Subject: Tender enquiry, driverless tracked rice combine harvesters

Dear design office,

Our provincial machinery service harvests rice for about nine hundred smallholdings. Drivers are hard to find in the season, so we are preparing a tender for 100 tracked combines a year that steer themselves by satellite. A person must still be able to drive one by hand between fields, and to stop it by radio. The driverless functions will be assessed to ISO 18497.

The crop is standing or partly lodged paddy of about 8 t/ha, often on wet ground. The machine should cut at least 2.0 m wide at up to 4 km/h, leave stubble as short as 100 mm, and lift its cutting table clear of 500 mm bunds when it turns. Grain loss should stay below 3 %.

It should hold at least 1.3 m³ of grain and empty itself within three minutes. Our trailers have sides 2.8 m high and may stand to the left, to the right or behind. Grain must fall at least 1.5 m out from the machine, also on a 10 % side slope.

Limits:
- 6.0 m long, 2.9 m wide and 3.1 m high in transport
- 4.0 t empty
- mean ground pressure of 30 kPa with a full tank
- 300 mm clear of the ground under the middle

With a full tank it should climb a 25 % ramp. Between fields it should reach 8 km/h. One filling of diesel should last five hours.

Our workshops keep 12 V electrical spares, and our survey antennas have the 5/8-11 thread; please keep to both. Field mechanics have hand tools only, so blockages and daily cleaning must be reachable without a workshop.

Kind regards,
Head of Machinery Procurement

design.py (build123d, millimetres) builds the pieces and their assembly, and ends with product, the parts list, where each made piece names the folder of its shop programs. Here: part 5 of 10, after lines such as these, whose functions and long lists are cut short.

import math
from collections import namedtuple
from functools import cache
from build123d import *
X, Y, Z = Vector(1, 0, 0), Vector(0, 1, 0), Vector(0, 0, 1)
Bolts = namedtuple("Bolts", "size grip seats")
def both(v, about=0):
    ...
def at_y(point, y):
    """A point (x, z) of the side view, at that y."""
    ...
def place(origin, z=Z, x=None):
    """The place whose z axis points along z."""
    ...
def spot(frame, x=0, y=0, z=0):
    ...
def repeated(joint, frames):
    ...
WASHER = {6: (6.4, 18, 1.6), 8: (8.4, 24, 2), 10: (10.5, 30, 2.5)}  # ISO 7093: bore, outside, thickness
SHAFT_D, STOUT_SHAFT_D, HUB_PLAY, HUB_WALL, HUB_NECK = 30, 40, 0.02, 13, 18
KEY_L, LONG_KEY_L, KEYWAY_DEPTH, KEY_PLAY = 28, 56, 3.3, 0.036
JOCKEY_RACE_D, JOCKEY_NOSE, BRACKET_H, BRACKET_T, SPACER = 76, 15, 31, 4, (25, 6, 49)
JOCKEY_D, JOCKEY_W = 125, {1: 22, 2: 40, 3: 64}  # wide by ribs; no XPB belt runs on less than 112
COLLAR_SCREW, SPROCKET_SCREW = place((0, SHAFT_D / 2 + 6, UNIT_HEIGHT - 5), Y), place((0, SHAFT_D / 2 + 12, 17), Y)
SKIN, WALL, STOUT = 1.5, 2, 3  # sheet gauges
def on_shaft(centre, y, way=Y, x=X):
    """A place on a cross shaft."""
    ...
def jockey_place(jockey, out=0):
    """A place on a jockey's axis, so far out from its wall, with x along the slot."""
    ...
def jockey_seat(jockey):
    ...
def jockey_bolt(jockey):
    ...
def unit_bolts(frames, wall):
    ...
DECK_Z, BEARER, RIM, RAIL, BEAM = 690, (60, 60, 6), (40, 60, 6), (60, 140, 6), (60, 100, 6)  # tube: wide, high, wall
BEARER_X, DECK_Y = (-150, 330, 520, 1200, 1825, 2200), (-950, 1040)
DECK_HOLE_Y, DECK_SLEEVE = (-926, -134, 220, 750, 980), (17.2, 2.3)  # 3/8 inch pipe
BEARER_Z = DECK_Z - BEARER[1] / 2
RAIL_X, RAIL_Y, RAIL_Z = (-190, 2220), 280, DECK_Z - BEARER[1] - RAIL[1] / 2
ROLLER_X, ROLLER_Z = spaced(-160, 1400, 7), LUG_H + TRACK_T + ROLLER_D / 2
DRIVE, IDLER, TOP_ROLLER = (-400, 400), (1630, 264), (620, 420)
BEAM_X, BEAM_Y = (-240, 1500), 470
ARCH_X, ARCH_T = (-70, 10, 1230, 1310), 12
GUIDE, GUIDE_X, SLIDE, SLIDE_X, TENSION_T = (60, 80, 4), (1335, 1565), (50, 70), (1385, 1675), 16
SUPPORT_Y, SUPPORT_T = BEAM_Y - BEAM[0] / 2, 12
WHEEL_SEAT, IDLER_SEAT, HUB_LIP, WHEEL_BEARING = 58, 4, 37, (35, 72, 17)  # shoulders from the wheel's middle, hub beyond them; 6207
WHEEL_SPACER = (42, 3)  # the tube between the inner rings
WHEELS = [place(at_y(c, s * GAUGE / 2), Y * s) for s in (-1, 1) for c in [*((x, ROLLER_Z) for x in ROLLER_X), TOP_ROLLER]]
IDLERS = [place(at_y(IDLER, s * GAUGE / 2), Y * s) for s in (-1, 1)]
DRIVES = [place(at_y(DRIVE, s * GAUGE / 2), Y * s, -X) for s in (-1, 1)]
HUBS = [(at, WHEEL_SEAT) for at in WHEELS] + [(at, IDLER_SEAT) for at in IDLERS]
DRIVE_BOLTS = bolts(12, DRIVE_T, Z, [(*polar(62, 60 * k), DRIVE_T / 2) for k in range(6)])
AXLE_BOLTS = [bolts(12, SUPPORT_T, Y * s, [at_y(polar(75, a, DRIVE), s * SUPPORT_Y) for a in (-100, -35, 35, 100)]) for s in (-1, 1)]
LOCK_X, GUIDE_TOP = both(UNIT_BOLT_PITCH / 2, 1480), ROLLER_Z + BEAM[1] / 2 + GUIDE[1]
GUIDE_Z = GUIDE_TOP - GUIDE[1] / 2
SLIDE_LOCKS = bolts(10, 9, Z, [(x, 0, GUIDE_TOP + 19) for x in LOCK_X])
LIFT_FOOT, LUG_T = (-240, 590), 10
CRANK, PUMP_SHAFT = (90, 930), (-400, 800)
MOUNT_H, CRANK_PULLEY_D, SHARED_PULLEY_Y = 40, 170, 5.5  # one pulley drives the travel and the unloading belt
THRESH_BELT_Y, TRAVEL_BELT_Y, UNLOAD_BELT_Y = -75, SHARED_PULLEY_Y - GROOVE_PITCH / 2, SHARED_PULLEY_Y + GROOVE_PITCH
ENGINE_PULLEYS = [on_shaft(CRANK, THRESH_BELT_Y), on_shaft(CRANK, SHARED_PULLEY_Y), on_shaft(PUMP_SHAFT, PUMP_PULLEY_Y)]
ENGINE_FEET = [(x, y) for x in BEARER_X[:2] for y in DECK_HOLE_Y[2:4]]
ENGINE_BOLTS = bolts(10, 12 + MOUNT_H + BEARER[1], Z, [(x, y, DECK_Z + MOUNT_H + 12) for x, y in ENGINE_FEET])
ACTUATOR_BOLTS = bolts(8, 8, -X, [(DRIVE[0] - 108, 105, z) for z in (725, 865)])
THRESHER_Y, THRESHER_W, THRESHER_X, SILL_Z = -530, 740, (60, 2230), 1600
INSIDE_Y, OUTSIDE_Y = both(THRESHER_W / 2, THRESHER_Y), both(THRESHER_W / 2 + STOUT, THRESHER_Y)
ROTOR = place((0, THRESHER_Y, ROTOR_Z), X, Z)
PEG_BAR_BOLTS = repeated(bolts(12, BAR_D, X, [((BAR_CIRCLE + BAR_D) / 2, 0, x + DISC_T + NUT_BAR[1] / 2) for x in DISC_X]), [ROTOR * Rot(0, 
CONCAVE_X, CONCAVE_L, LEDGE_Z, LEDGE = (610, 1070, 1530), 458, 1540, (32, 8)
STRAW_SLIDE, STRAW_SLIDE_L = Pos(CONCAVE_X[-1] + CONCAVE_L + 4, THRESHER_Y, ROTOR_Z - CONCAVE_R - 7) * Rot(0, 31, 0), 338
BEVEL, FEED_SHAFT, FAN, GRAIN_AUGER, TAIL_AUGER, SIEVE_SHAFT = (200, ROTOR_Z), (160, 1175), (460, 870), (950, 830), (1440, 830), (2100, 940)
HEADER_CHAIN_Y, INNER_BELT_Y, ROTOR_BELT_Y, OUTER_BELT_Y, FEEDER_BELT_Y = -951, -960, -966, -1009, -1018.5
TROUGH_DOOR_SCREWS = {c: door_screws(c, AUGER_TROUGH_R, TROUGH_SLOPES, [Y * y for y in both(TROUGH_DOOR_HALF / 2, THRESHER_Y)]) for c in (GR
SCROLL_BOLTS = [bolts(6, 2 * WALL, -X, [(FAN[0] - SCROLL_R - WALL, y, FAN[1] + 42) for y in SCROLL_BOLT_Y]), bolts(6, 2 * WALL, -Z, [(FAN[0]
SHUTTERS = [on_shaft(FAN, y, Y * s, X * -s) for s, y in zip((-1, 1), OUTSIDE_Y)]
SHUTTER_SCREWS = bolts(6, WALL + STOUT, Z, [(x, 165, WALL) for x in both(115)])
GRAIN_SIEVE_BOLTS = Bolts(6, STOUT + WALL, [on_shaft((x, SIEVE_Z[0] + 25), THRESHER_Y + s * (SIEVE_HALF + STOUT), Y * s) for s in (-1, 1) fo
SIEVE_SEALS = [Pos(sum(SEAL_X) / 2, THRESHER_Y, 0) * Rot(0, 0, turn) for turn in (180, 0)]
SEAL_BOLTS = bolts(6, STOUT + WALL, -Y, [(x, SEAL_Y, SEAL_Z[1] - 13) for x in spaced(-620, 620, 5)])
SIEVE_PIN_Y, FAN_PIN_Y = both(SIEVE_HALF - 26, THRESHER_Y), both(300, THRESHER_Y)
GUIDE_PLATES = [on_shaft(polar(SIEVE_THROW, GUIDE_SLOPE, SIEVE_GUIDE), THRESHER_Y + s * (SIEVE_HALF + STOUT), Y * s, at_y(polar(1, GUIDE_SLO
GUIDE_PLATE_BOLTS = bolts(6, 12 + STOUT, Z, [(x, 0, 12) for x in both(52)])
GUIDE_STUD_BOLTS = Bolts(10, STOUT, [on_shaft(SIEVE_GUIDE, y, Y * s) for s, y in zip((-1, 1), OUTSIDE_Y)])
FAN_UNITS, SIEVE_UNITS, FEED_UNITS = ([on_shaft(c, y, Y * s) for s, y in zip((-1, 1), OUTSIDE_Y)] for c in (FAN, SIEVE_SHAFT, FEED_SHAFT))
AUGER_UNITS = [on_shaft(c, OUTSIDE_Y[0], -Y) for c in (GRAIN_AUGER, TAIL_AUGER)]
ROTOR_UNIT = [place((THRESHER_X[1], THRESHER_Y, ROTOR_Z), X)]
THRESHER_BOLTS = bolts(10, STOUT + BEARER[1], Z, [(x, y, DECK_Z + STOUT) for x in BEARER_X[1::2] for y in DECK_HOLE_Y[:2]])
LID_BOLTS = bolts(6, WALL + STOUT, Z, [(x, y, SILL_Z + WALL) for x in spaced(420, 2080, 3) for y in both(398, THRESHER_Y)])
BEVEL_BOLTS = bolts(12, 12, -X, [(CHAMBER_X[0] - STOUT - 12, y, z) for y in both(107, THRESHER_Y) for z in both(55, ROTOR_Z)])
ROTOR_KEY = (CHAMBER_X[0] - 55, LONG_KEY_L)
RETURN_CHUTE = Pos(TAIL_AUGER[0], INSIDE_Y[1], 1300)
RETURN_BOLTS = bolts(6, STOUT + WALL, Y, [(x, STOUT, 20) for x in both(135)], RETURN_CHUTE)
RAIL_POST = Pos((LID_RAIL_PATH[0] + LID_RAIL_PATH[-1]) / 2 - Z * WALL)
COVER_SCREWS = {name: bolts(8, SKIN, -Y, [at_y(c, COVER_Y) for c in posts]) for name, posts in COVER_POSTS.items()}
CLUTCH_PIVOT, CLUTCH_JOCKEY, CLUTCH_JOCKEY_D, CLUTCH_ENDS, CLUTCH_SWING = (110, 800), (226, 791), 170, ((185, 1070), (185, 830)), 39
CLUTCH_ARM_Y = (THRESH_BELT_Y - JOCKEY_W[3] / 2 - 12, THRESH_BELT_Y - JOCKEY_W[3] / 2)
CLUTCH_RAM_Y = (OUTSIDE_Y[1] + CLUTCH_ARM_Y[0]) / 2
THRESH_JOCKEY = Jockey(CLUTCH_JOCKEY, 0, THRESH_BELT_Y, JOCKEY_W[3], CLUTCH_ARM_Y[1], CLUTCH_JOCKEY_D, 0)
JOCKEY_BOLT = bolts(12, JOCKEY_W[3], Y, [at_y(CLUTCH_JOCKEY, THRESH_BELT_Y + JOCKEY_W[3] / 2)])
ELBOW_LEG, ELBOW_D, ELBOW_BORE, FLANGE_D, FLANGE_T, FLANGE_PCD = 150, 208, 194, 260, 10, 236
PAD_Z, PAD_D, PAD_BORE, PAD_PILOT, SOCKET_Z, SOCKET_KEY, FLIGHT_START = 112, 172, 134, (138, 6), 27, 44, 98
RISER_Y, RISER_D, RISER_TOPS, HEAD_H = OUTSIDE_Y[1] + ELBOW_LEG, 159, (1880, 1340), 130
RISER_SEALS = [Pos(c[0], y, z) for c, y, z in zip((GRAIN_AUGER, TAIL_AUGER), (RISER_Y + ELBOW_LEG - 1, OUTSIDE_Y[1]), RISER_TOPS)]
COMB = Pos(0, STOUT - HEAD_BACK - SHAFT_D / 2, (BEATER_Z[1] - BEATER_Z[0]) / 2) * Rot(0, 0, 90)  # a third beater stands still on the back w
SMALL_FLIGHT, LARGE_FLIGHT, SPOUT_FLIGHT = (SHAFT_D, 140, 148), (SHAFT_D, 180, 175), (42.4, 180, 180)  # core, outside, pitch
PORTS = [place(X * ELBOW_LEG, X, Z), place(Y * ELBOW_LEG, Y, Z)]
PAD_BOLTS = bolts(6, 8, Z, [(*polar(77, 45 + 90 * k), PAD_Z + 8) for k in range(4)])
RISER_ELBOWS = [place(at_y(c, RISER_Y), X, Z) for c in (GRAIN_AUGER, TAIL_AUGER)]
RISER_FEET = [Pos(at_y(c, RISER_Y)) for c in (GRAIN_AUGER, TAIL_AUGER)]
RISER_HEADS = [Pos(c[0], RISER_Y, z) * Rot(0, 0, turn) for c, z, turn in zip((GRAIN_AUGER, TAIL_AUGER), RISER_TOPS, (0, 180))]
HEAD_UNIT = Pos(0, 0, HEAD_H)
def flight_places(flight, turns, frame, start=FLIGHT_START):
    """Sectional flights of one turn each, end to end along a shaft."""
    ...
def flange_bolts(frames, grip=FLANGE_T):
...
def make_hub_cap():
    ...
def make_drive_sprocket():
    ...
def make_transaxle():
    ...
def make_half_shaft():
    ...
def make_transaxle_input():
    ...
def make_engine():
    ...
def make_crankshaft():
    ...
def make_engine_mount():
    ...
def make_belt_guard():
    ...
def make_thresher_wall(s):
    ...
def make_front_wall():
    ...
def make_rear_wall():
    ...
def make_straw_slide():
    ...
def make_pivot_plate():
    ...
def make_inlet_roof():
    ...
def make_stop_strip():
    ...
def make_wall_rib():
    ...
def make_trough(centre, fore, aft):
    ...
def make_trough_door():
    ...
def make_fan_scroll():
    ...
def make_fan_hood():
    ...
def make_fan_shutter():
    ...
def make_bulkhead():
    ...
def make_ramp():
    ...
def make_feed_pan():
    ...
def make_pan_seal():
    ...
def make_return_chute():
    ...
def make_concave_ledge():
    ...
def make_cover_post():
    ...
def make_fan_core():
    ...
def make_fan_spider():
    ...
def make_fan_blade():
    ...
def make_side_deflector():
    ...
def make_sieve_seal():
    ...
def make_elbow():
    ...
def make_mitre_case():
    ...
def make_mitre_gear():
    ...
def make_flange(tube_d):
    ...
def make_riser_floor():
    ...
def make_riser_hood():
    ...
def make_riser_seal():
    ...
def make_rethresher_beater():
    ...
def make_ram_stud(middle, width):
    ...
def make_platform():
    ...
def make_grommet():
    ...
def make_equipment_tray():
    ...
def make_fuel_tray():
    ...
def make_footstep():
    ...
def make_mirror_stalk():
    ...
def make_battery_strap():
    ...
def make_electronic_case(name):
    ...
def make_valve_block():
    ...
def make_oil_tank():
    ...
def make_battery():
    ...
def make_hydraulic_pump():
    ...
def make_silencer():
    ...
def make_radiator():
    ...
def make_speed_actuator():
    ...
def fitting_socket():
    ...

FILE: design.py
@cache
def make_lever(height):
    with BuildPart() as p:
        turned([(0, 0), (36, 0), (36, 12), (12, 55), (7, 55), (7, height - 80), (17, height - 70), (19, height, 12), (0, height)])
        fitting_socket()
    return p.part


def make_stop_button():
    with BuildPart() as p:
        turned([(0, 0), (32, 0), (32, 40), (11, 40), (11, 54), (20, 54), (20, 68, 8), (0, 68)])
        fitting_socket()
    return p.part


def make_display():
    with BuildPart() as p:
        barrel("z", (0, 40), 50)
        prism("y", both(115), [(-5, 25, 6), (32, 38, 6), (-10, 150, 6), (-42, 137, 6)])
        fitting_socket()
    return p.part


@cache
def make_mirror(width, height):
    with BuildPart() as p:
        barrel("z", (-25, 10), 30)
        prism("y", both(18), [(-0.35 * width, 0, 12), (0.35 * width, 0, 12), (width / 2, height, 16), (-width / 2, height, 16)])
        bore("z", (-25, 0), 20)
    return p.part


@cache
def make_antenna():
    with BuildPart() as p:
        turned([(7.95, 0), (20, 0), (30, 18), (76, 24), (76, 36), (45, 60, 60), (0, 62), (0, 20), (7.95, 20)])
    return p.part


def make_filler_cap():
    with BuildPart() as p:
        turned([(0, -14), (22, -14), (23.2, -6.1), (22.4, -6.1), (22.4, 0), (36, 0), (36, 22, 6), (0, 22)])
    return p.part


@cache
def make_standoff():
    with BuildPart() as p:
        pipe("z", (0, BOARD_Z + WALL), 4.2, 0.6)
    return p.part


@cache
def make_board_screw():
    with BuildPart() as p:
        turned([(0, -6), (1.5, -6), (1.5, 0), (2.8, 0), (2.8, 1.1), (1.6, 2.4), (0, 2.4)])
    return p.part


# Materials and paints
S235 = "mild steel S235"
S355 = "structural steel S355"
DC01 = "steel DC01"
C45 = "steel C45"
IRON = "cast iron"
DARK = "#33373d paint"
WHITE = "#f1f2f4 paint"
YELLOW = "#e3b81c paint"
BLACK = "#17181b paint"
NAVY = "#2c3a58 paint"
GREY = "#7f858e paint"
SIDES = ("left", "right")


def bolt_seats(*joints):
    return [seat for joint in joints for seat in joint.seats]


def nut_seats(*joints):
    return [seat * Rot(180, 0, 0) for joint in joints for seat in nuts(joint)]


def threads_of(*joints, depth, frame=Pos(), male=False):
    """The threads under bolted joints, in a piece that stands at frame."""
    pitch = {3: 0.5, 4: 0.7, 5: 0.8, 6: 1, 8: 1.25, 10: 1.5, 12: 1.75, 16: 2, 20: 2.5}
    return [{"male": male, "d": joint.size, "pitch": pitch[joint.size], "from": spot(frame.inverse() * seat), "to": spot(frame.inverse() * seat, z=-depth)}
            for joint in joints for seat in nuts(joint)]


def named(piece, first, last):
    return [f"{piece}-{k}" for k in range(first, last + 1)]


def each_to_all(copies, others, how):
    return [[copy, other, how] for copy in copies for other in others]


def shared_out(copies, others, how):
    """Joins the copies to the others in turn, equally many to each."""
    return [[copy, others[k * len(others) // len(copies)], how] for k, copy in enumerate(copies)]


def put(copies, way, travel):
    return {"put": copies, "from": way, "travel": travel}


def hinge(body, on, at, axis, **more):
    return {"name": body, "type": "hinge", "on": on, "moves": body, "at": at, "axis": axis, **more}


def belted(follows, drive, driven_wheel, driving_wheel, belt, **more):
    return {"follows": follows, "drive": drive, "between": [driven_wheel, driving_wheel], "belt": belt, **more}


def geared(follows, drive, ratio, output, input_):
    return {"follows": follows, "drive": drive, "ratio": ratio, "between": [output, input_], "unit": True}


def ram_joints(name, on, foot, stroke):
    """A ram's barrel swings on its pin, and the rod slides in it."""
    slide = {"name": f"{name} rod", "type": "slide", "on": f"{name} barrel", "moves": f"{name} rod", "at": spot(foot, z=170), "axis": foot.z_axis.direction, "range": stroke}
    return [hinge(f"{name} barrel", on, foot.position, foot.y_axis.direction), slide]


def antenna_thread(male, span):
    return [{"male": male, "d": STUD_THREAD[0], "pitch": STUD_THREAD[1], "from": Z * span[0], "to": Z * span[1]}]


def cable(d, *route, finish="black rubber"):
    """A cable or hose along these corners, bent on four diameters; a name in the route is the body that carries the rest."""
    body, corners, through = "frame", [], []
    for stop in route:
        if isinstance(stop, str):
            body = stop
        else:
            corners.append((body, Vector(stop)))
    for k, ((on, a), (to, b)) in enumerate(zip(corners, corners[1:])):
        way, ease = (b - a).normalized(), min(4 * d, 0.45 * (b - a).length)
        if (on, to) != ("frame", "turret"):
            through += [[on, a + way * ease * (k > 0), way], [to, b - way * ease * (k < len(corners) - 2), way]]
    return {"d": d, "finish": finish, "through": through}


def plug(case, along, side, reach=35):
    """From one of the four sockets of a case, straight out."""
    at, (length, width, height) = {**PANEL, **TRAY, "node": REAR_NODE}[case], CASES[case]
    return [spot(at, along * length / 4, side * (width / 2 + 14 + out), height / 2) for out in (0, reach)]


def board_lead(side, name, reach=60):
    """From the valve board's terminals out through its cover."""
    return [spot(PANEL["board"], BOARD_PLUGS[name], side * y, BOARD_LEAD_Z) for y in (BOARD[1] / 2 - 2, BOARD[1] / 2 + reach)]


def lead(fitting, reach=40):
    return [spot(fitting * LEAD), spot(fitting * LEAD, z=-reach)]


def port(ram, bore_d, reach=50):
    """Into a ram's port."""
    return [spot(ram[0], bore_d / 2 + 20 + out, 0, 55) for out in (reach, 0)]


def sensor_lead(ram, bore_d):
    return [spot(ram[0], bore_d / 2 + 6 + out, 0, 100) for out in (64, 0)]


def round_turret(k):
    """Along the camera arm, and from its end in a slack loop round the turret."""
    x, y, z = TANK_X[1] + 22 + 12 * k, CAMERA_ARM.position.Y - 7, 1700 + 12 * k
    return [(x, y, 1420), (x, y, z), (TURRET_X + 20, y, z), "turret", *(spot(TURRET, *c, 12 * k - 502) for c in ((-170, 120), (-110, 175)))]


if __name__ == "__main__":
    assembly = Compound(children=[
        *[Pos(0, y, RAIL_Z) * make_main_rail() for y in both(RAIL_Y)],  # Main rail
        *[Pos(x, 0, BEARER_Z) * make_deck_bearer() for x in BEARER_X],  # Deck bearer
        *[Pos(at.position.X, at.position.Y, DECK_Z - BEARER[1]) * make_tube(*DECK_SLEEVE, BEARER[1]) for at in bolt_seats(ENGINE_BOLTS, RADIATOR_BOLTS, THRESHER_BOLTS, TANK_BOLTS)],  # Deck sleeve
        *[at * make_tube(*DECK_SLEEVE, BEARER[1]) for at in nuts(SHELF_BOLTS)],  # Deck sleeve
        *[at * make_tube(*DECK_SLEEVE, BEARER[1]) for at in (*nuts(HEADER_BOLTS), RAIL_POST)],  # Deck sleeve
        *[Pos(0, y + s * RIM[0] / 2, BEARER_Z) * make_side_rail() for s, y in zip((-1, 1), DECK_Y)],  # Side rail
        *[Pos(x, 0, 0) * make_arch() for x in ARCH_X],  # Arch
        *[Pos(0, y, ROLLER_Z) * make_track_beam() for y in both(BEAM_Y)],  # Track beam
        *[Pos(at_y(TOP_ROLLER, y)) * make_roller_post() for y in both(BEAM_Y)],  # Roller post
        *[at * make_stub_axle() for at in WHEELS],  # Stub axle
        *[Pos(0, y, 0) * make_axle_support() for y in both(SUPPORT_Y - SUPPORT_T / 2)],  # Axle support
        *[Pos(at_y(LIFT_FOOT, y)) * make_lift_lug() for y in both((RAIL[0] + LUG_T) / 2, -RAIL_Y)],  # Lift lug
        *[Pos(0, y, GUIDE_Z) * make_slide_guide() for y in both(BEAM_Y)],  # Slide guide
        *[Pos(GUIDE_X[0], y, GUIDE_Z) * make_tension_plate() for y in both(BEAM_Y)],  # Tension plate
        *[place((FLOOR_X[0] + 10, y, BEARER_Z), X) * make_bar(RIM, BEARER_X[0] - BEARER[0] / 2 - FLOOR_X[0] - 10) for y in OUTRIGGER_Y],  # Outrigger
        *[Pos(x, y, DECK_Z) * make_bar(REST_POST, PLATFORM_Z - STOUT - DECK_Z) for x in (FLOOR_X[0] + 30, FLOOR_X[1] - 45) for y in OUTRIGGER_Y],  # Platform post
        Pos() * make_equipment_tray(),  # Equipment tray-1
        Pos() * make_footstep(),  # Footstep-1
        Pos() * make_platform(),  # Platform-1
        Pos() * make_fuel_tray(),  # Fuel tray-1
        *[Pos(FEEDER_FACE - HEADER_BEAM[0] / 2, y, BEAM_Z[0] + HEADER_BEAM[1] / 2) * make_bar(HEADER_BEAM, BEAM_Z[1] - BEAM_Z[0] - HEADER_BEAM[1]) for y in (*both(FEEDER_HALF + 32, THRESHER_Y), 450)],  # Short post
        *[at * make_bar(HEADER_BEAM, BEAM_Z[1] - BEAM_Z[0] - HEADER_BEAM[1]) for at in JOCKEY_POSTS],  # Short post
        *[jockey_place(j) * make_jockey_bracket() for j in JOCKEYS.values()],  # Jockey bracket
        Pos() * make_mirror_stalk(),  # Mirror stalk-1
        Pos(0, -BEAM_Y, IDLER[1]) * make_idler_slide(),  # Idler slide-1
        Pos(0, BEAM_Y, IDLER[1]) * make_idler_slide(),  # Idler slide-2
        IDLERS[0] * make_idler_axle(),  # Idler axle-1
        IDLERS[1] * make_idler_axle(),  # Idler axle-2
        *[place((GUIDE_X[0] - TENSION_T, y, GUIDE_Z), -X) * make_jam_nut() for y in both(BEAM_Y)],  # Jam nut
        *[place(ball + way * ROD_END_L, way, Y) * make_jam_nut() for ball, way in ((CRANK_BALL, PITMAN_WAY), (BELL_BALL, -PITMAN_WAY))],  # Jam nut
        *[at * make_bolt(16, 110) for at in bolt_seats(Bolts(16, 0, [place((SLIDE_X[0] - 110, y, GUIDE_Z), -X) for y in both(BEAM_Y)]))],  # Bolt M16x110
        *[at * make_bolt(10, 25) for at in bolt_seats(repeated(SLIDE_LOCKS, [Pos(0, y, 0) for y in both(BEAM_Y)]), ENGINE_FIXINGS[0],
            ENGINE_FIXINGS[1], unit_bolts(FAN_UNITS, STOUT), unit_bolts(AUGER_UNITS, STOUT), GUIDE_STUD_BOLTS, unit_bolts(SIEVE_UNITS, STOUT),
            unit_bolts(AUGER_ENDS[1:], STOUT), unit_bolts(AUGER_ENDS[:1], STOUT), STRUT_BOLTS[0], COLUMN_BOLTS, unit_bolts(MIDDLE_UNIT, 0),
            repeated(GUARD_BOLTS, GUARDS), STRUT_BOLTS[1], repeated(washered(CANOPY_BOLTS), [CANOPY]))],  # Bolt M10x25
        *[at * make_roller() for at in WHEELS],  # Roller
        *[at * make_idler() for at in IDLERS],  # Idler
        *[wheel * Rot(turn, 0, 0) * Pos(0, 0, seat) * make_outer_ring(*WHEEL_BEARING) for wheel, seat in HUBS for turn in (0, 180)],  # Wheel bearing outer
        *[wheel * Rot(turn, 0, 0) * Pos(0, 0, seat) * make_inner_ring(*WHEEL_BEARING) for wheel, seat in HUBS for turn in (0, 180)],  # Wheel bearing inner
        *[at * Pos(0, 0, -WHEEL_SEAT) * make_tube(*WHEEL_SPACER, 2 * WHEEL_SEAT) for at in WHEELS],  # Roller spacer
        *[at * Pos(0, 0, -IDLER_SEAT) * make_tube(*WHEEL_SPACER, 2 * IDLER_SEAT) for at in IDLERS],  # Idler spacer
        *[wheel * Pos(0, 0, 2 - seat - HUB_LIP) * make_mud_seal() for wheel, seat in HUBS],  # Mud seal
        *[wheel * Pos(0, 0, seat + WHEEL_BEARING[2] + 0.05) * make_circlip(33, 42, 1.5) for wheel, seat in HUBS],  # Axle circlip
        *[wheel * Pos(0, 0, seat + HUB_LIP - 10) * make_hub_cap() for wheel, seat in HUBS],  # Hub cap
        Pos(at_y(DRIVE, 0)) * make_transaxle(),  # Transaxle-1
        *[at * make_half_shaft() for at in DRIVES],  # Half shaft
        ENGINE_PULLEYS[2] * make_transaxle_input(),  # Transaxle input-1
        *[at * make_bolt(12, 30) for at in bolt_seats(AXLE_BOLTS[0], AXLE_BOLTS[1], BEVEL_BOLTS,
            UNLOAD_BOX_BOLTS)],  # Bolt M12x30
        *[at * make_drive_sprocket() for at in DRIVES],  # Drive sprocket
        *[at * make_bolt(12, 45) for at in bolt_seats(repeated(DRIVE_BOLTS, DRIVES), PEG_BAR_BOLTS)],  # Bolt M12x45
        TRAY["battery"] * make_battery(),  # Battery-1
        TRAY["battery"] * make_battery_strap(),  # Battery strap-1
        *[at * make_bolt(6, 16) for at in bolt_seats(TRAY_FIXINGS["battery"], TRAY_FIXINGS["oil"], TRAY_FIXINGS["valves"], TRAY_FIXINGS["fuses"],
            RETURN_BOLTS, repeated(DRUM_CAP_BOLTS, [on_shaft(AUGER, 0)]), PITMAN_GUARD_BOLTS, CLEANER_BOLTS, PANEL_FIXINGS["board"], PANEL_FIXINGS["computer"],
            PANEL_FIXINGS["gyro"], PANEL_FIXINGS["receiver"], CHEEK_BOLTS[1], repeated(washered(SEAL_BOLTS), SIEVE_SEALS),
            repeated(SLAT_BOLTS, [FEEDER * at for at in SLATS]), FEEDER_LID_BOLTS,
            NODE_BOLTS, FLOOR_BOLTS[1], BONNET_REAR_BOLTS, SCREEN_BOLTS[0], SCREEN_BOLTS[1], PANEL_BOLTS[0], FLOOR_BOLTS[0], TANK_LID_BOLTS,
            STRAP_TOP_BOLTS, CHEEK_BOLTS[0], *SCROLL_BOLTS, GRAIN_SIEVE_BOLTS, repeated(DRUM_COVER_BOLTS, [on_shaft(AUGER, 0)]),
            repeated(DRUM_CAP_BOLTS, [on_shaft(AUGER, 0) * DRUM_CAPS[1]]))],  # Bolt M6x16
        TRAY["oil"] * make_oil_tank(),  # Oil tank-1
        TRAY["valves"] * make_valve_block(),  # Valve block-1
        TRAY["fuses"] * make_electronic_case("fuses"),  # Fuse box-1
        Pos(*LOOM_HOLE, PLATFORM_Z) * make_grommet(),  # Grommet-1
        BOOM_AXIS * Pos(0, 0, SOCKET_KEY) * make_key(),  # Key-1

        on_shaft(GRAIN_AUGER, RISER_Y - SOCKET_KEY) * make_key(),  # Key-2
        RISER_FEET[0] * Pos(0, 0, SOCKET_KEY) * make_key(),  # Key-3
        on_shaft(TAIL_AUGER, RISER_Y - SOCKET_KEY) * make_key(),  # Key-4
        RISER_FEET[1] * Pos(0, 0, SOCKET_KEY) * make_key(),  # Key-5
        on_shaft(FEED_SHAFT, THRESHER_Y + STRAND_Y[0]) * Pos(0, 0, 11) * make_key(),  # Key-6
        on_shaft(FEED_SHAFT, THRESHER_Y + STRAND_Y[1]) * Pos(0, 0, 11) * make_key(),  # Key-7
        on_shaft(AUGER, -HEADER_OUT - 19) * make_key(),  # Key-8
        on_shaft(COUNTERSHAFT, HEADER_CHAIN_Y, -Y) * Pos(0, 0, 11) * make_key(),  # Key-9
        KNIFE_CRANK * make_key(),  # Key-10
        on_shaft(COUNTERSHAFT, CHAIN_Y[0]) * Pos(0, 0, 11) * make_key(),  # Key-11
        on_shaft(AUGER, CHAIN_Y[0]) * Pos(0, 0, 11) * make_key(),  # Key-12
        on_shaft(AUGER, CHAIN_Y[1]) * Pos(0, 0, 11) * make_key(),  # Key-13
        on_shaft(REEL, CHAIN_Y[2], -Y) * Pos(0, 0, 11) * make_key(),  # Key-14
        on_shaft(FEED_SHAFT, HEADER_CHAIN_Y, -Y) * Pos(0, 0, 11) * make_key(),  # Key-15
        on_shaft(FAN, OUTER_BELT_Y, -Y) * make_key(),  # Key-16
        on_shaft(BEVEL, FEEDER_BELT_Y, -Y) * make_key(),  # Key-17
        on_shaft(GRAIN_AUGER, INNER_BELT_Y, -Y) * make_key(),  # Key-18
        on_shaft(TAIL_AUGER, INNER_BELT_Y, -Y) * make_key(),  # Key-19
        on_shaft(GRAIN_AUGER, OUTER_BELT_Y, -Y) * make_key(),  # Key-20
        on_shaft(TAIL_AUGER, OUTER_BELT_Y, -Y) * make_key(),  # Key-21
        on_shaft(SIEVE_SHAFT, OUTER_BELT_Y, -Y) * make_key(),  # Key-22
        on_shaft(UNLOAD_SHAFT, UNLOAD_BELT_Y) * make_key(),  # Key-23
        *[FLOOR_AXIS * Pos(0, 0, z) * make_key() for z in (SOCKET_KEY, TURRET_X - UNLOAD_SHAFT[0] - SOCKET_KEY)],  # Key
        *[FOOT * Pos(0, 0, z) * make_key() for z in (SOCKET_KEY, TURRET_Z - TANK_AUGER[1] - SOCKET_KEY)],  # Key
        SLEW_MOTOR * Rot(0, 0, 180 / PINION_TEETH) * Pos(0, 0, SWIVEL_L) * Pos(0, 0, -3) * make_key(),  # Key-28
        *[HINGE_AXIS * Pos(0, 0, z) * make_key() for z in (SOCKET_KEY, 2 * ELBOW_LEG + SWIVEL_L - SOCKET_KEY)],  # Key
        ENGINE_PULLEYS[2] * set_screw_seat(3, STOUT_SHAFT_D) * make_set_screw(8, 12),  # Set screw-1
        SLEW_MOTOR * Rot(0, 0, 180 / PINION_TEETH) * Pos(0, 0, SWIVEL_L) * place((0, SHAFT_D / 2 + 12, -12), Y) * make_set_screw(8, 12),  # Set screw-2
        ENGINE_PULLEYS[1] * set_screw_seat(3, STOUT_SHAFT_D) * make_set_screw(8, 12),  # Set screw-3
        ENGINE_PULLEYS[0] * set_screw_seat(3, STOUT_SHAFT_D) * make_set_screw(8, 12),  # Set screw-4
        on_shaft(FAN, THRESH_BELT_Y) * set_screw_seat(3) * make_set_screw(8, 12),  # Set screw-5
        on_shaft(FEED_SHAFT, THRESHER_Y + STRAND_Y[0]) * SPROCKET_SCREW * make_set_screw(8, 12),  # Set screw-6
        on_shaft(FEED_SHAFT, THRESHER_Y + STRAND_Y[1]) * SPROCKET_SCREW * make_set_screw(8, 12),  # Set screw-7
        AUGER_ENDS[0] * set_screw_seat(1) * make_set_screw(8, 12),  # Set screw-8
        on_shaft(COUNTERSHAFT, HEADER_CHAIN_Y, -Y) * SPROCKET_SCREW * make_set_screw(8, 12),  # Set screw-9
        KNIFE_CRANK * place(Y * (SHAFT_D / 2 + 12), Y) * make_set_screw(8, 12),  # Set screw-10
        on_shaft(COUNTERSHAFT, CHAIN_Y[0]) * SPROCKET_SCREW * make_set_screw(8, 12),  # Set screw-11
        on_shaft(AUGER, CHAIN_Y[0]) * SPROCKET_SCREW * make_set_screw(8, 12),  # Set screw-12
        on_shaft(AUGER, CHAIN_Y[1]) * SPROCKET_SCREW * make_set_screw(8, 12),  # Set screw-13
        on_shaft(REEL, CHAIN_Y[2], -Y) * SPROCKET_SCREW * make_set_screw(8, 12),  # Set screw-14
        on_shaft(FEED_SHAFT, HEADER_CHAIN_Y, -Y) * SPROCKET_SCREW * make_set_screw(8, 12),  # Set screw-15
        on_shaft(GRAIN_AUGER, INNER_BELT_Y, -Y) * set_screw_seat(1) * make_set_screw(8, 12),  # Set screw-16
        on_shaft(TAIL_AUGER, INNER_BELT_Y, -Y) * set_screw_seat(1) * make_set_screw(8, 12),  # Set screw-17
        on_shaft(FEED_SHAFT, FEEDER_BELT_Y) * set_screw_seat(2) * make_set_screw(8, 12),  # Set screw-18
        on_shaft(FAN, OUTER_BELT_Y, -Y) * set_screw_seat(1) * make_set_screw(8, 12),  # Set screw-19
        on_shaft(GRAIN_AUGER, OUTER_BELT_Y, -Y) * set_screw_seat(1) * make_set_screw(8, 12),  # Set screw-20
        on_shaft(TAIL_AUGER, OUTER_BELT_Y, -Y) * set_screw_seat(1) * make_set_screw(8, 12),  # Set screw-21
        on_shaft(SIEVE_SHAFT, OUTER_BELT_Y, -Y) * set_screw_seat(1) * make_set_screw(8, 12),  # Set screw-22
        on_shaft(UNLOAD_SHAFT, UNLOAD_BELT_Y) * set_screw_seat(1) * make_set_screw(8, 12),  # Set screw-23
        *[Pos(x, y, DECK_Z) * make_engine_mount() for x, y in ENGINE_FEET],  # Engine mount
        Pos(at_y(CRANK, 0)) * make_engine(),  # Engine-1
        place(at_y(CRANK, 0), Y) * make_crankshaft(),  # Crankshaft-1
        on_shaft(CRANK, SHARED_PULLEY_Y) * make_key(STOUT_SHAFT_D, length=LONG_KEY_L),  # Key 12x56-1
        place(at_y(CRANK, THRESH_BELT_Y), Y) * make_key(STOUT_SHAFT_D, length=LONG_KEY_L),  # Key 12x56-2
        ROTOR * Pos(0, 0, ROTOR_KEY[0]) * make_key(STOUT_SHAFT_D, length=LONG_KEY_L),  # Key 12x56-3
        ENGINE_PULLEYS[2] * make_key(STOUT_SHAFT_D, length=LONG_KEY_L),  # Key 12x56-4
        *[at * make_pulley(CRANK_PULLEY_D, 3, STOUT_SHAFT_D) for at in ENGINE_PULLEYS],  # Crank pulley 170x3B
        ENGINE_SIDE[0] * make_hydraulic_pump(),  # Hydraulic pump-1
        Pos() * make_silencer(),  # Silencer-1
        *[at * make_bolt(10, 130) for at in bolt_seats(ENGINE_BOLTS)],  # Bolt M10x130
        *[at * make_nut(10) for at in nut_seats(ENGINE_BOLTS, RADIATOR_BOLTS, unit_bolts([RISER_HEADS[0] * HEAD_UNIT], STOUT), unit_bolts([RISER_HEADS[1] * HEAD_UNIT], STOUT),
            unit_bolts(ROTOR_UNIT, STOUT), THRESHER_BOLTS, unit_bolts(DRUM_UNITS, STOUT), unit_bolts(COUNTER_UNITS, STOUT), unit_bolts(REEL_UNITS[:1], STOUT),
            unit_bolts(REEL_UNITS[1:], ECCENTRIC_GRIP + WASHER[10][2]), TANK_BOLTS, SHELF_BOLTS, unit_bolts([BOOM * place(X * (TUBE_END + SPOUT_L),
            X)], STOUT), STRUT_BOLTS[0], STRUT_BOLTS[1], repeated(washered(CANOPY_BOLTS), [CANOPY]))],  # Nut M10
        Pos() * make_radiator(),  # Radiator-1
        ACTUATOR * make_speed_actuator(),  # Speed actuator-1
        jockey_place(JOCKEYS["travel"], BRACKET_H - BRACKET_T) * make_nut_bar(),  # Nut bar-1
        *[at * make_nut_bar() for at in nuts(HEADER_BOLTS)],  # Nut bar
        jockey_place(JOCKEYS["auger"], BRACKET_H - BRACKET_T) * make_nut_bar(),  # Nut bar-6
        jockey_place(JOCKEYS["idler"], BRACKET_H - BRACKET_T) * make_nut_bar(),  # Nut bar-7
        jockey_place(JOCKEYS["header"], BRACKET_H - BRACKET_T) * make_nut_bar(),  # Nut bar-8
        jockey_place(JOCKEYS["rotor"], BRACKET_H - BRACKET_T) * make_nut_bar(),  # Nut bar-9
        jockey_place(JOCKEYS["tailings"], BRACKET_H - BRACKET_T) * make_nut_bar(),  # Nut bar-10
        jockey_place(JOCKEYS["feeder"], BRACKET_H - BRACKET_T) * make_nut_bar(),  # Nut bar-11
        jockey_place(JOCKEYS["grain"], BRACKET_H - BRACKET_T) * make_nut_bar(),  # Nut bar-12
        jockey_place(JOCKEYS["sieve"], BRACKET_H - BRACKET_T) * make_nut_bar(),  # Nut bar-13
        jockey_place(JOCKEYS["unloading"], BRACKET_H - BRACKET_T) * make_nut_bar(),  # Nut bar-14
        *[at * make_nut_bar() for at in nuts(PEG_BAR_BOLTS)],  # Nut bar
        *[jockey_seat(JOCKEYS[name]) * make_jockey_pulley(JOCKEY_D, JOCKEY_W[1], 1) for name in SINGLE_BELTS],  # Jockey pulley 1B
        *[jockey_seat(JOCKEYS[name]) * make_jockey_pulley(JOCKEY_D, JOCKEY_W[3], 3) for name in BANDED_BELTS],  # Jockey pulley 3B
        *[jockey_seat(JOCKEYS[name]) * make_jockey_pulley(JOCKEY_D, JOCKEY_W[2]) for name in FLAT_JOCKEYS],  # Flat jockey pulley
        jockey_seat(THRESH_JOCKEY) * make_jockey_pulley(CLUTCH_JOCKEY_D, JOCKEY_W[3]),  # Clutch jockey pulley-1
        *[jockey_seat(JOCKEYS[name]) * make_jockey_spindle(JOCKEY_W[1], JOCKEYS[name].noses) for name in SINGLE_BELTS],  # Jockey spindle 1B
        *[jockey_seat(JOCKEYS[name]) * make_jockey_spindle(JOCKEY_W[3]) for name in BANDED_BELTS],  # Jockey spindle 3B
        *[jockey_seat(JOCKEYS[name]) * make_jockey_spindle(JOCKEY_W[2], NOSE_IN) for name in FLAT_JOCKEYS],  # Flat jockey spindle
        jockey_seat(THRESH_JOCKEY) * make_jockey_spindle(JOCKEY_W[3]),  # Clutch jockey spindle-1
        *[at * make_bolt(12, 80) for at in bolt_seats(JOCKEY_BOLT, HEADER_BOLTS, jockey_bolt(JOCKEYS["rotor"]),
            jockey_bolt(JOCKEYS["travel"]), jockey_bolt(JOCKEYS["tailings"]),
            jockey_bolt(JOCKEYS["auger"]), jockey_bolt(JOCKEYS["unloading"]))],  # Bolt M12x80
        Pos(at_y(CRANK, TRAVEL_BELT_Y)) * make_belt(CRANK, CRANK_PULLEY_D, PUMP_SHAFT, CRANK_PULLEY_D, 2, JOCKEYS["travel"]),  # Travel belt-1
        Pos() * make_belt_guard(),  # Belt guard-1
        Pos() * make_thresher_wall(-1),  # Left thresher wall-1
        *[at * make_bearing_pad() for at in [FAN_UNITS[0], SIEVE_UNITS[0], *AUGER_UNITS]],  # Bearing pad
        *[at * make_bearing_pad() for at in [FAN_UNITS[1], SIEVE_UNITS[1]]],  # Bearing pad
        *[at * make_bearing_pad() for at in AUGER_ENDS],  # Bearing pad
        *[Pos(sum(LOCK_X) / 2, y, GUIDE_TOP + STOUT + 10) * make_bearing_pad() for y in both(BEAM_Y)],  # Bearing pad
        Pos() * make_front_wall(),  # Front wall-1
        Pos() * make_rear_wall(),  # Rear wall-1
        STRAW_SLIDE * make_straw_slide(),  # Straw slide-1
        *[Pos(0, y, 0) * make_pivot_plate() for y in both(PIVOT_HALF + PIVOT_T / 2, THRESHER_Y)],  # Pivot plate
        Pos() * make_inlet_roof(),  # Inlet roof-1
        *[Pos(INLET_X, y, INLET_Z) * make_stop_strip() for y in both(PIVOT_HALF - INLET_SIDE_W / 2, THRESHER_Y)],  # Stop strip
        *[TRAY["battery"] * place((INLET_SIDE_L / 2, y - STOUT / 2, INLET_SIDE_W / 2), X) * make_stop_strip() for y in both(BATTERY[1] / 2 + 2)],  # Stop strip
        Pos() * make_bulkhead(),  # Bulkhead-1
        *[at * make_ramp() for at in RAMPS],  # Inlet ramp
        *[at * make_side_deflector() for at in SIEVE_SEALS],  # Side deflector
        *[at * make_sieve_seal() for at in SIEVE_SEALS],  # Sieve seal
        Pos() * make_fan_hood(),  # Fan hood-1
        *[at * make_fan_shutter() for at in SHUTTERS],  # Fan shutter
        Pos() * make_fan_scroll(),  # Fan scroll-1
        Pos() * make_trough(GRAIN_AUGER, 215, 540),  # Grain trough-1
        Pos() * make_trough(TAIL_AUGER, 244, 540),  # Tailings trough-1
        FEEDER * make_feed_pan(),  # Feed pan-1
        Pos() * make_thresher_wall(1),  # Right thresher wall-1
        on_shaft(CLUTCH_PIVOT, OUTSIDE_Y[1]) * make_ram_stud(CLUTCH_ARM_Y[1] - 20 - OUTSIDE_Y[1], 40),  # Clutch post-1
        on_shaft(CLUTCH_ENDS[0], OUTSIDE_Y[1]) * make_ram_stud(CLUTCH_RAM_Y - OUTSIDE_Y[1], 24),  # Clutch stud-1
        on_shaft(CLUTCH_ENDS[1], CLUTCH_ARM_Y[0], -Y) * make_ram_stud(CLUTCH_RAM_Y - OUTSIDE_Y[1], 24),  # Clutch stud-2
        *[Pos(0, y, LEDGE_Z) * make_concave_ledge() for y in both((THRESHER_W - LEDGE[0]) / 2, THRESHER_Y)],  # Concave ledge
        *[Pos(x, OUTSIDE_Y[0], 0) * Rot(0, 0, 180) * make_wall_rib() for x in (650, 1310, 1900)],  # Wall rib
        *[at * make_cover_post() for joint in COVER_SCREWS.values() for at in nuts(joint)],  # Cover post
        *[at * make_cover_post() for at in nuts(FEEDER_COVER_SCREWS)],  # Cover post
        *[at * make_cover_post() for at in nuts(CHAIN_GUARD_SCREWS)],  # Cover post
        *[at * make_cover_post() for at in nuts(REEL_GUARD_SCREWS)],  # Cover post
        *[at * make_cover_post() for at in nuts(BELT_GUARD_BOLTS)],  # Cover post
        *[at * make_clinch_nut() for at in nut_seats(CHEEK_BOLTS[0], repeated(STOUT_DOOR_SCREWS, CONCAVE_DOORS))],  # Clinch nut
        *[at * make_clinch_nut() for at in nut_seats(FEEDER_LID_BOLTS)],  # Clinch nut
        *[at * make_clinch_nut() for at in nut_seats(BONNET_REAR_BOLTS, STRAP_TOP_BOLTS, NODE_BOLTS)],  # Clinch nut
        *[at * make_clinch_nut() for at in nut_seats(TANK_LID_BOLTS)],  # Clinch nut
        *[at * make_clinch_nut() for at in nut_seats(FLOOR_BOLTS[1], SCREEN_BOLTS[0])],  # Clinch nut
        *[at * make_clinch_nut() for at in nut_seats(PANEL_BOLTS[0], FLOOR_BOLTS[0])],  # Clinch nut
        *[at * make_clinch_nut() for at in nut_seats(repeated(SHUTTER_SCREWS, SHUTTERS), *SCROLL_BOLTS, *TROUGH_DOOR_SCREWS.values(), repeated(SEAL_BOLTS, SIEVE_SEALS))],  # Clinch nut
        *[at * make_clinch_nut() for at in nut_seats(GRAIN_SIEVE_BOLTS, repeated(RAM_STOP_SCREW, RAM_STOPS), repeated(DRUM_COVER_BOLTS, [on_shaft(AUGER, 0)]))],  # Clinch nut
        *[at * make_clinch_nut() for at in nut_seats(TANK_DOOR_SCREWS, repeated(ENGINE_DOOR_SCREWS, ENGINE_DOORS), repeated(STOUT_DOOR_SCREWS, FLOOR_DOORS), MESH_SCREWS)],  # Clinch nut
        *[at * make_clinch_nut() for at in nut_seats(LID_BOLTS, *TRAY_FIXINGS.values(), *PANEL_FIXINGS.values(), RETURN_BOLTS, repeated(GUIDE_PLATE_BOLTS, GUIDE_PLATES),
            PITMAN_GUARD_BOLTS, CLEANER_BOLTS, CHEEK_BOLTS[1])],  # Clinch nut
        *[at * make_hand_knob() for at in bolt_seats(repeated(STOUT_DOOR_SCREWS, CONCAVE_DOORS), repeated(SHUTTER_SCREWS, SHUTTERS), *TROUGH_DOOR_SCREWS.values(), repeated(RAM_STOP_SCREW, RAM_STOPS),
            TANK_DOOR_SCREWS, repeated(ENGINE_DOOR_SCREWS, ENGINE_DOORS), repeated(STOUT_DOOR_SCREWS, FLOOR_DOORS), MESH_SCREWS, LID_BOLTS)],  # Hand knob
        *[Pos(at_y(c, 0)) * make_trough_door() for c in TROUGH_DOOR_SCREWS],  # Trough door
        FEEDER * make_pan_seal(),  # Pan seal-1
        on_shaft(FAN, 0) * make_fan_core(),  # Fan core-1
        *[on_shaft(FAN, y) * make_fan_spider() for y in both(220, THRESHER_Y)],  # Fan spider
        *[on_shaft(FAN, THRESHER_Y) * Rot(0, 0, 90 * k) * make_fan_blade() for k in range(4)],  # Fan blade
        on_shaft(FAN, 0) * make_shaft((OUTER_BELT_Y - 30, THRESH_BELT_Y + 50), (OUTER_BELT_Y, (ROTOR_BELT_Y, LONG_KEY_L), (THRESH_BELT_Y, LONG_KEY_L)), FAN_PIN_Y),  # Fan shaft-1
        *[place(at_y(FAN, y), X) * make_spring_pin(8, 40) for y in FAN_PIN_Y],  # Spring pin 8x40
        *[bar * Pos(0, -SPIDER_Y - 9.3, 0) * make_spring_pin(8, 40) for bar in TINE_BARS],  # Spring pin 8x40
        BOOM_AXIS * place(Z * JOURNAL_PIN, X) * make_spring_pin(8, 40),  # Spring pin 8x40-8
        *[at * Pos(0, 0, -21) * make_spring_pin(8, 40) for at in TRUNNION_DOWELS],  # Spring pin 8x40
        RETURN_CHUTE * make_return_chute(),  # Return chute-1
        *[at * make_bearing_housing() for at in FAN_UNITS],  # Bearing housing
        *[at * make_bearing_housing() for at in [RISER_HEADS[0] * HEAD_UNIT]],  # Bearing housing
        *[at * make_bearing_housing() for at in [RISER_HEADS[1] * HEAD_UNIT]],  # Bearing housing
        *[at * make_bearing_housing() for at in AUGER_UNITS],  # Bearing housing
        *[at * make_bearing_housing() for at in SIEVE_UNITS],  # Bearing housing
        *[at * make_bearing_housing() for at in ROTOR_UNIT],  # Bearing housing
        *[at * make_bearing_housing() for at in DRUM_UNITS],  # Bearing housing
        *[at * make_bearing_housing() for at in FEED_UNITS],  # Bearing housing
        *[at * make_bearing_housing() for at in AUGER_ENDS[1:]],  # Bearing housing
        *[at * make_bearing_housing() for at in COUNTER_UNITS],  # Bearing housing
        *[at * make_bearing_housing() for at in REEL_UNITS],  # Bearing housing
        *[at * make_bearing_housing() for at in [BOOM * place(X * (TUBE_END + SPOUT_L), X)]],  # Bearing housing
        *[at * make_bearing_housing() for at in MIDDLE_UNIT],  # Bearing housing
        *[at * make_bearing_insert() for at in FAN_UNITS],  # Bearing insert
        *[at * make_bearing_insert() for at in [RISER_HEADS[0] * HEAD_UNIT]],  # Bearing insert
        *[at * make_bearing_insert() for at in [RISER_HEADS[1] * HEAD_UNIT]],  # Bearing insert
        *[at * make_bearing_insert() for at in AUGER_UNITS],  # Bearing insert
        *[at * make_bearing_insert() for at in SIEVE_UNITS],  # Bearing insert
        *[at * make_bearing_insert() for at in ROTOR_UNIT],  # Bearing insert
        *[at * make_bearing_insert() for at in DRUM_UNITS],  # Bearing insert
        *[at * make_bearing_insert() for at in FEED_UNITS],  # Bearing insert
        *[at * make_bearing_insert() for at in AUGER_ENDS[1:]],  # Bearing insert
        *[at * make_bearing_insert() for at in COUNTER_UNITS],  # Bearing insert
        *[at * make_bearing_insert() for at in REEL_UNITS],  # Bearing insert
        *[at * make_bearing_insert() for at in [BOOM * place(X * (TUBE_END + SPOUT_L), X)]],  # Bearing insert
        *[at * make_bearing_insert() for at in MIDDLE_UNIT],  # Bearing insert
        *[at * COLLAR_SCREW * make_set_screw(6, 6) for at in FAN_UNITS],  # Collar screw
        RISER_HEADS[0] * HEAD_UNIT * COLLAR_SCREW * make_set_screw(6, 6),  # Collar screw-3
        RISER_HEADS[1] * HEAD_UNIT * COLLAR_SCREW * make_set_screw(6, 6),  # Collar screw-4
        *[at * COLLAR_SCREW * make_set_screw(6, 6) for at in AUGER_UNITS],  # Collar screw
        *[at * COLLAR_SCREW * make_set_screw(6, 6) for at in SIEVE_UNITS],  # Collar screw
        *[at * COLLAR_SCREW * make_set_screw(6, 6) for at in ROTOR_UNIT],  # Collar screw
        *[at * COLLAR_SCREW * make_set_screw(6, 6) for at in DRUM_UNITS],  # Collar screw
        *[at * COLLAR_SCREW * make_set_screw(6, 6) for at in FEED_UNITS],  # Collar screw
        *[at * COLLAR_SCREW * make_set_screw(6, 6) for at in AUGER_ENDS[1:]],  # Collar screw
        *[at * COLLAR_SCREW * make_set_screw(6, 6) for at in COUNTER_UNITS],  # Collar screw
        *[at * COLLAR_SCREW * make_set_screw(6, 6) for at in REEL_UNITS],  # Collar screw
        BOOM * place(X * (TUBE_END + SPOUT_L), X) * COLLAR_SCREW * make_set_screw(6, 6),  # Collar screw-19
        *[at * COLLAR_SCREW * make_set_screw(6, 6) for at in MIDDLE_UNIT],  # Collar screw
        on_shaft(GRAIN_AUGER, 0) * make_shaft((OUTER_BELT_Y - 30, RISER_Y - SOCKET_Z), (OUTER_BELT_Y, INNER_BELT_Y, RISER_Y - SOCKET_KEY)),  # Cross auger shaft-1
        on_shaft(TAIL_AUGER, 0) * make_shaft((OUTER_BELT_Y - 30, RISER_Y - SOCKET_Z), (OUTER_BELT_Y, INNER_BELT_Y, RISER_Y - SOCKET_KEY)),  # Cross auger shaft-2
        *[at * make_flighting(*SMALL_FLIGHT, 1) for c in (GRAIN_AUGER, TAIL_AUGER) for at in flight_places(SMALL_FLIGHT, 5, on_shaft(c, INSIDE_Y[0]), 40)],  # Flight 140
        *[at * make_flighting(*SMALL_FLIGHT, 1) for turns, foot in zip((7, 3), RISER_FEET) for at in flight_places(SMALL_FLIGHT, turns, foot)],  # Flight 140
        RISER_ELBOWS[0] * make_elbow(),  # Elbow-1
        RISER_ELBOWS[1] * make_elbow(),  # Elbow-2
        FOOT_ELBOW * make_elbow(),  # Elbow-3
        HEAD_ELBOW * make_elbow(),  # Elbow-4
        BOOM_ELBOW * make_elbow(),  # Elbow-5
        RISER_ELBOWS[0] * make_mitre_case(),  # Mitre case-1
        RISER_ELBOWS[1] * make_mitre_case(),  # Mitre case-2
        FOOT_ELBOW * make_mitre_case(),  # Mitre case-3
        HEAD_ELBOW * make_mitre_case(),  # Mitre case-4
        BOOM_ELBOW * make_mitre_case(),  # Mitre case-5
        on_shaft(GRAIN_AUGER, RISER_Y, -Y) * make_mitre_gear(),  # Mitre gear-1
        RISER_FEET[0] * make_mitre_gear(),  # Mitre gear-2
        on_shaft(TAIL_AUGER, RISER_Y, -Y) * make_mitre_gear(),  # Mitre gear-3
        RISER_FEET[1] * make_mitre_gear(),  # Mitre gear-4
        FLOOR_AXIS * make_mitre_gear(),  # Mitre gear-5
        FOOT * make_mitre_gear(),  # Mitre gear-6
        place(TURRET.position, -Z) * make_mitre_gear(),  # Mitre gear-7
        HINGE_AXIS * make_mitre_gear(),  # Mitre gear-8
        place(BOOM.position, -HINGE_WAY, Z) * make_mitre_gear(),  # Mitre gear-9
        BOOM_AXIS * make_mitre_gear(),  # Mitre gear-10
        *[at * make_bolt(6, 20) for at in bolt_seats(repeated(PAD_BOLTS, [RISER_ELBOWS[0]]), repeated(PAD_BOLTS, [RISER_ELBOWS[1]]), repeated(PAD_BOLTS, [FOOT_ELBOW]),
            repeated(PAD_BOLTS, [HEAD_ELBOW]), repeated(PAD_BOLTS, [BOOM_ELBOW]),
            repeated(washered(GUIDE_PLATE_BOLTS), GUIDE_PLATES))],  # Bolt M6x20
        RISER_FEET[0] * make_shaft((SOCKET_Z, RISER_TOPS[0] - GRAIN_AUGER[1] + HEAD_H + 36), (SOCKET_KEY,)),  # Grain riser shaft-1
        RISER_FEET[0] * Pos(0, 0, ELBOW_LEG + 1) * make_tube(RISER_D, 3, RISER_TOPS[0] - GRAIN_AUGER[1] - ELBOW_LEG + 2),  # Grain riser tube-1
        RISER_ELBOWS[0] * PORTS[0] * make_flange(RISER_D),  # Riser flange-1
        RISER_ELBOWS[1] * PORTS[0] * make_flange(RISER_D),  # Riser flange-2
        RISER_HEADS[0] * make_riser_floor(),  # Riser floor-1
        RISER_HEADS[1] * make_riser_floor(),  # Riser floor-2
        RISER_HEADS[0] * make_riser_hood(),  # Riser hood-1
        RISER_HEADS[1] * make_riser_hood(),  # Riser hood-2
        *[at * make_riser_seal() for at in RISER_SEALS],  # Riser seal

        *[RISER_HEADS[1] * Rot(0, 0, turn) * make_rethresher_beater() for turn in (45, 225)],  # Rethresher beater
        RISER_HEADS[1] * COMB * make_rethresher_beater(),  # Rethresher beater-3
        *[at * make_bolt(8, 25) for at in bolt_seats(flange_bolts([RISER_ELBOWS[0] * PORTS[0]]), flange_bolts([RISER_ELBOWS[1] * PORTS[0]]),
            flange_bolts([FOOT_ELBOW * PORTS[1]]), flange_bolts([FOOT_ELBOW * PORTS[0]]), flange_bolts([HEAD_ELBOW * PORTS[0]]), flange_bolts([BOOM_ELBOW * PORTS[0]]),
            ACTUATOR_BOLTS, repeated(SLEW_MOTOR_BOLTS, [SLEW_MOTOR]), flange_bolts([RING_GEAR * Rot(180, 0, 0)],
            8), flange_bolts([HEAD_ELBOW * PORTS[1]], 8), flange_bolts([BOOM_ELBOW * PORTS[1]], 8))],  # Bolt M8x25
        *[at * make_bolt(10, 30) for at in bolt_seats(unit_bolts([RISER_HEADS[0] * HEAD_UNIT], STOUT), unit_bolts([RISER_HEADS[1] * HEAD_UNIT], STOUT),
            unit_bolts(ROTOR_UNIT, STOUT), unit_bolts(DRUM_UNITS, STOUT), unit_bolts(COUNTER_UNITS, STOUT),
            unit_bolts(REEL_UNITS[:1], STOUT), unit_bolts([BOOM * place(X * (TUBE_END + SPOUT_L), X)], STOUT), STEADY_BOLTS)],  # Bolt M10x30
        *[at * make_bolt(10, 40) for at in TRUNNION_BOLTS.seats],  # Bolt M10x40
        RISER_FEET[1] * make_shaft((SOCKET_Z, RISER_TOPS[1] - TAIL_AUGER[1] + HEAD_H + 36), (SOCKET_KEY,)),  # Tailings riser shaft-1
        RISER_FEET[1] * Pos(0, 0, ELBOW_LEG + 1) * make_tube(RISER_D, 3, RISER_TOPS[1] - TAIL_AUGER[1] - ELBOW_LEG + 2),  # Tailings riser tube-1
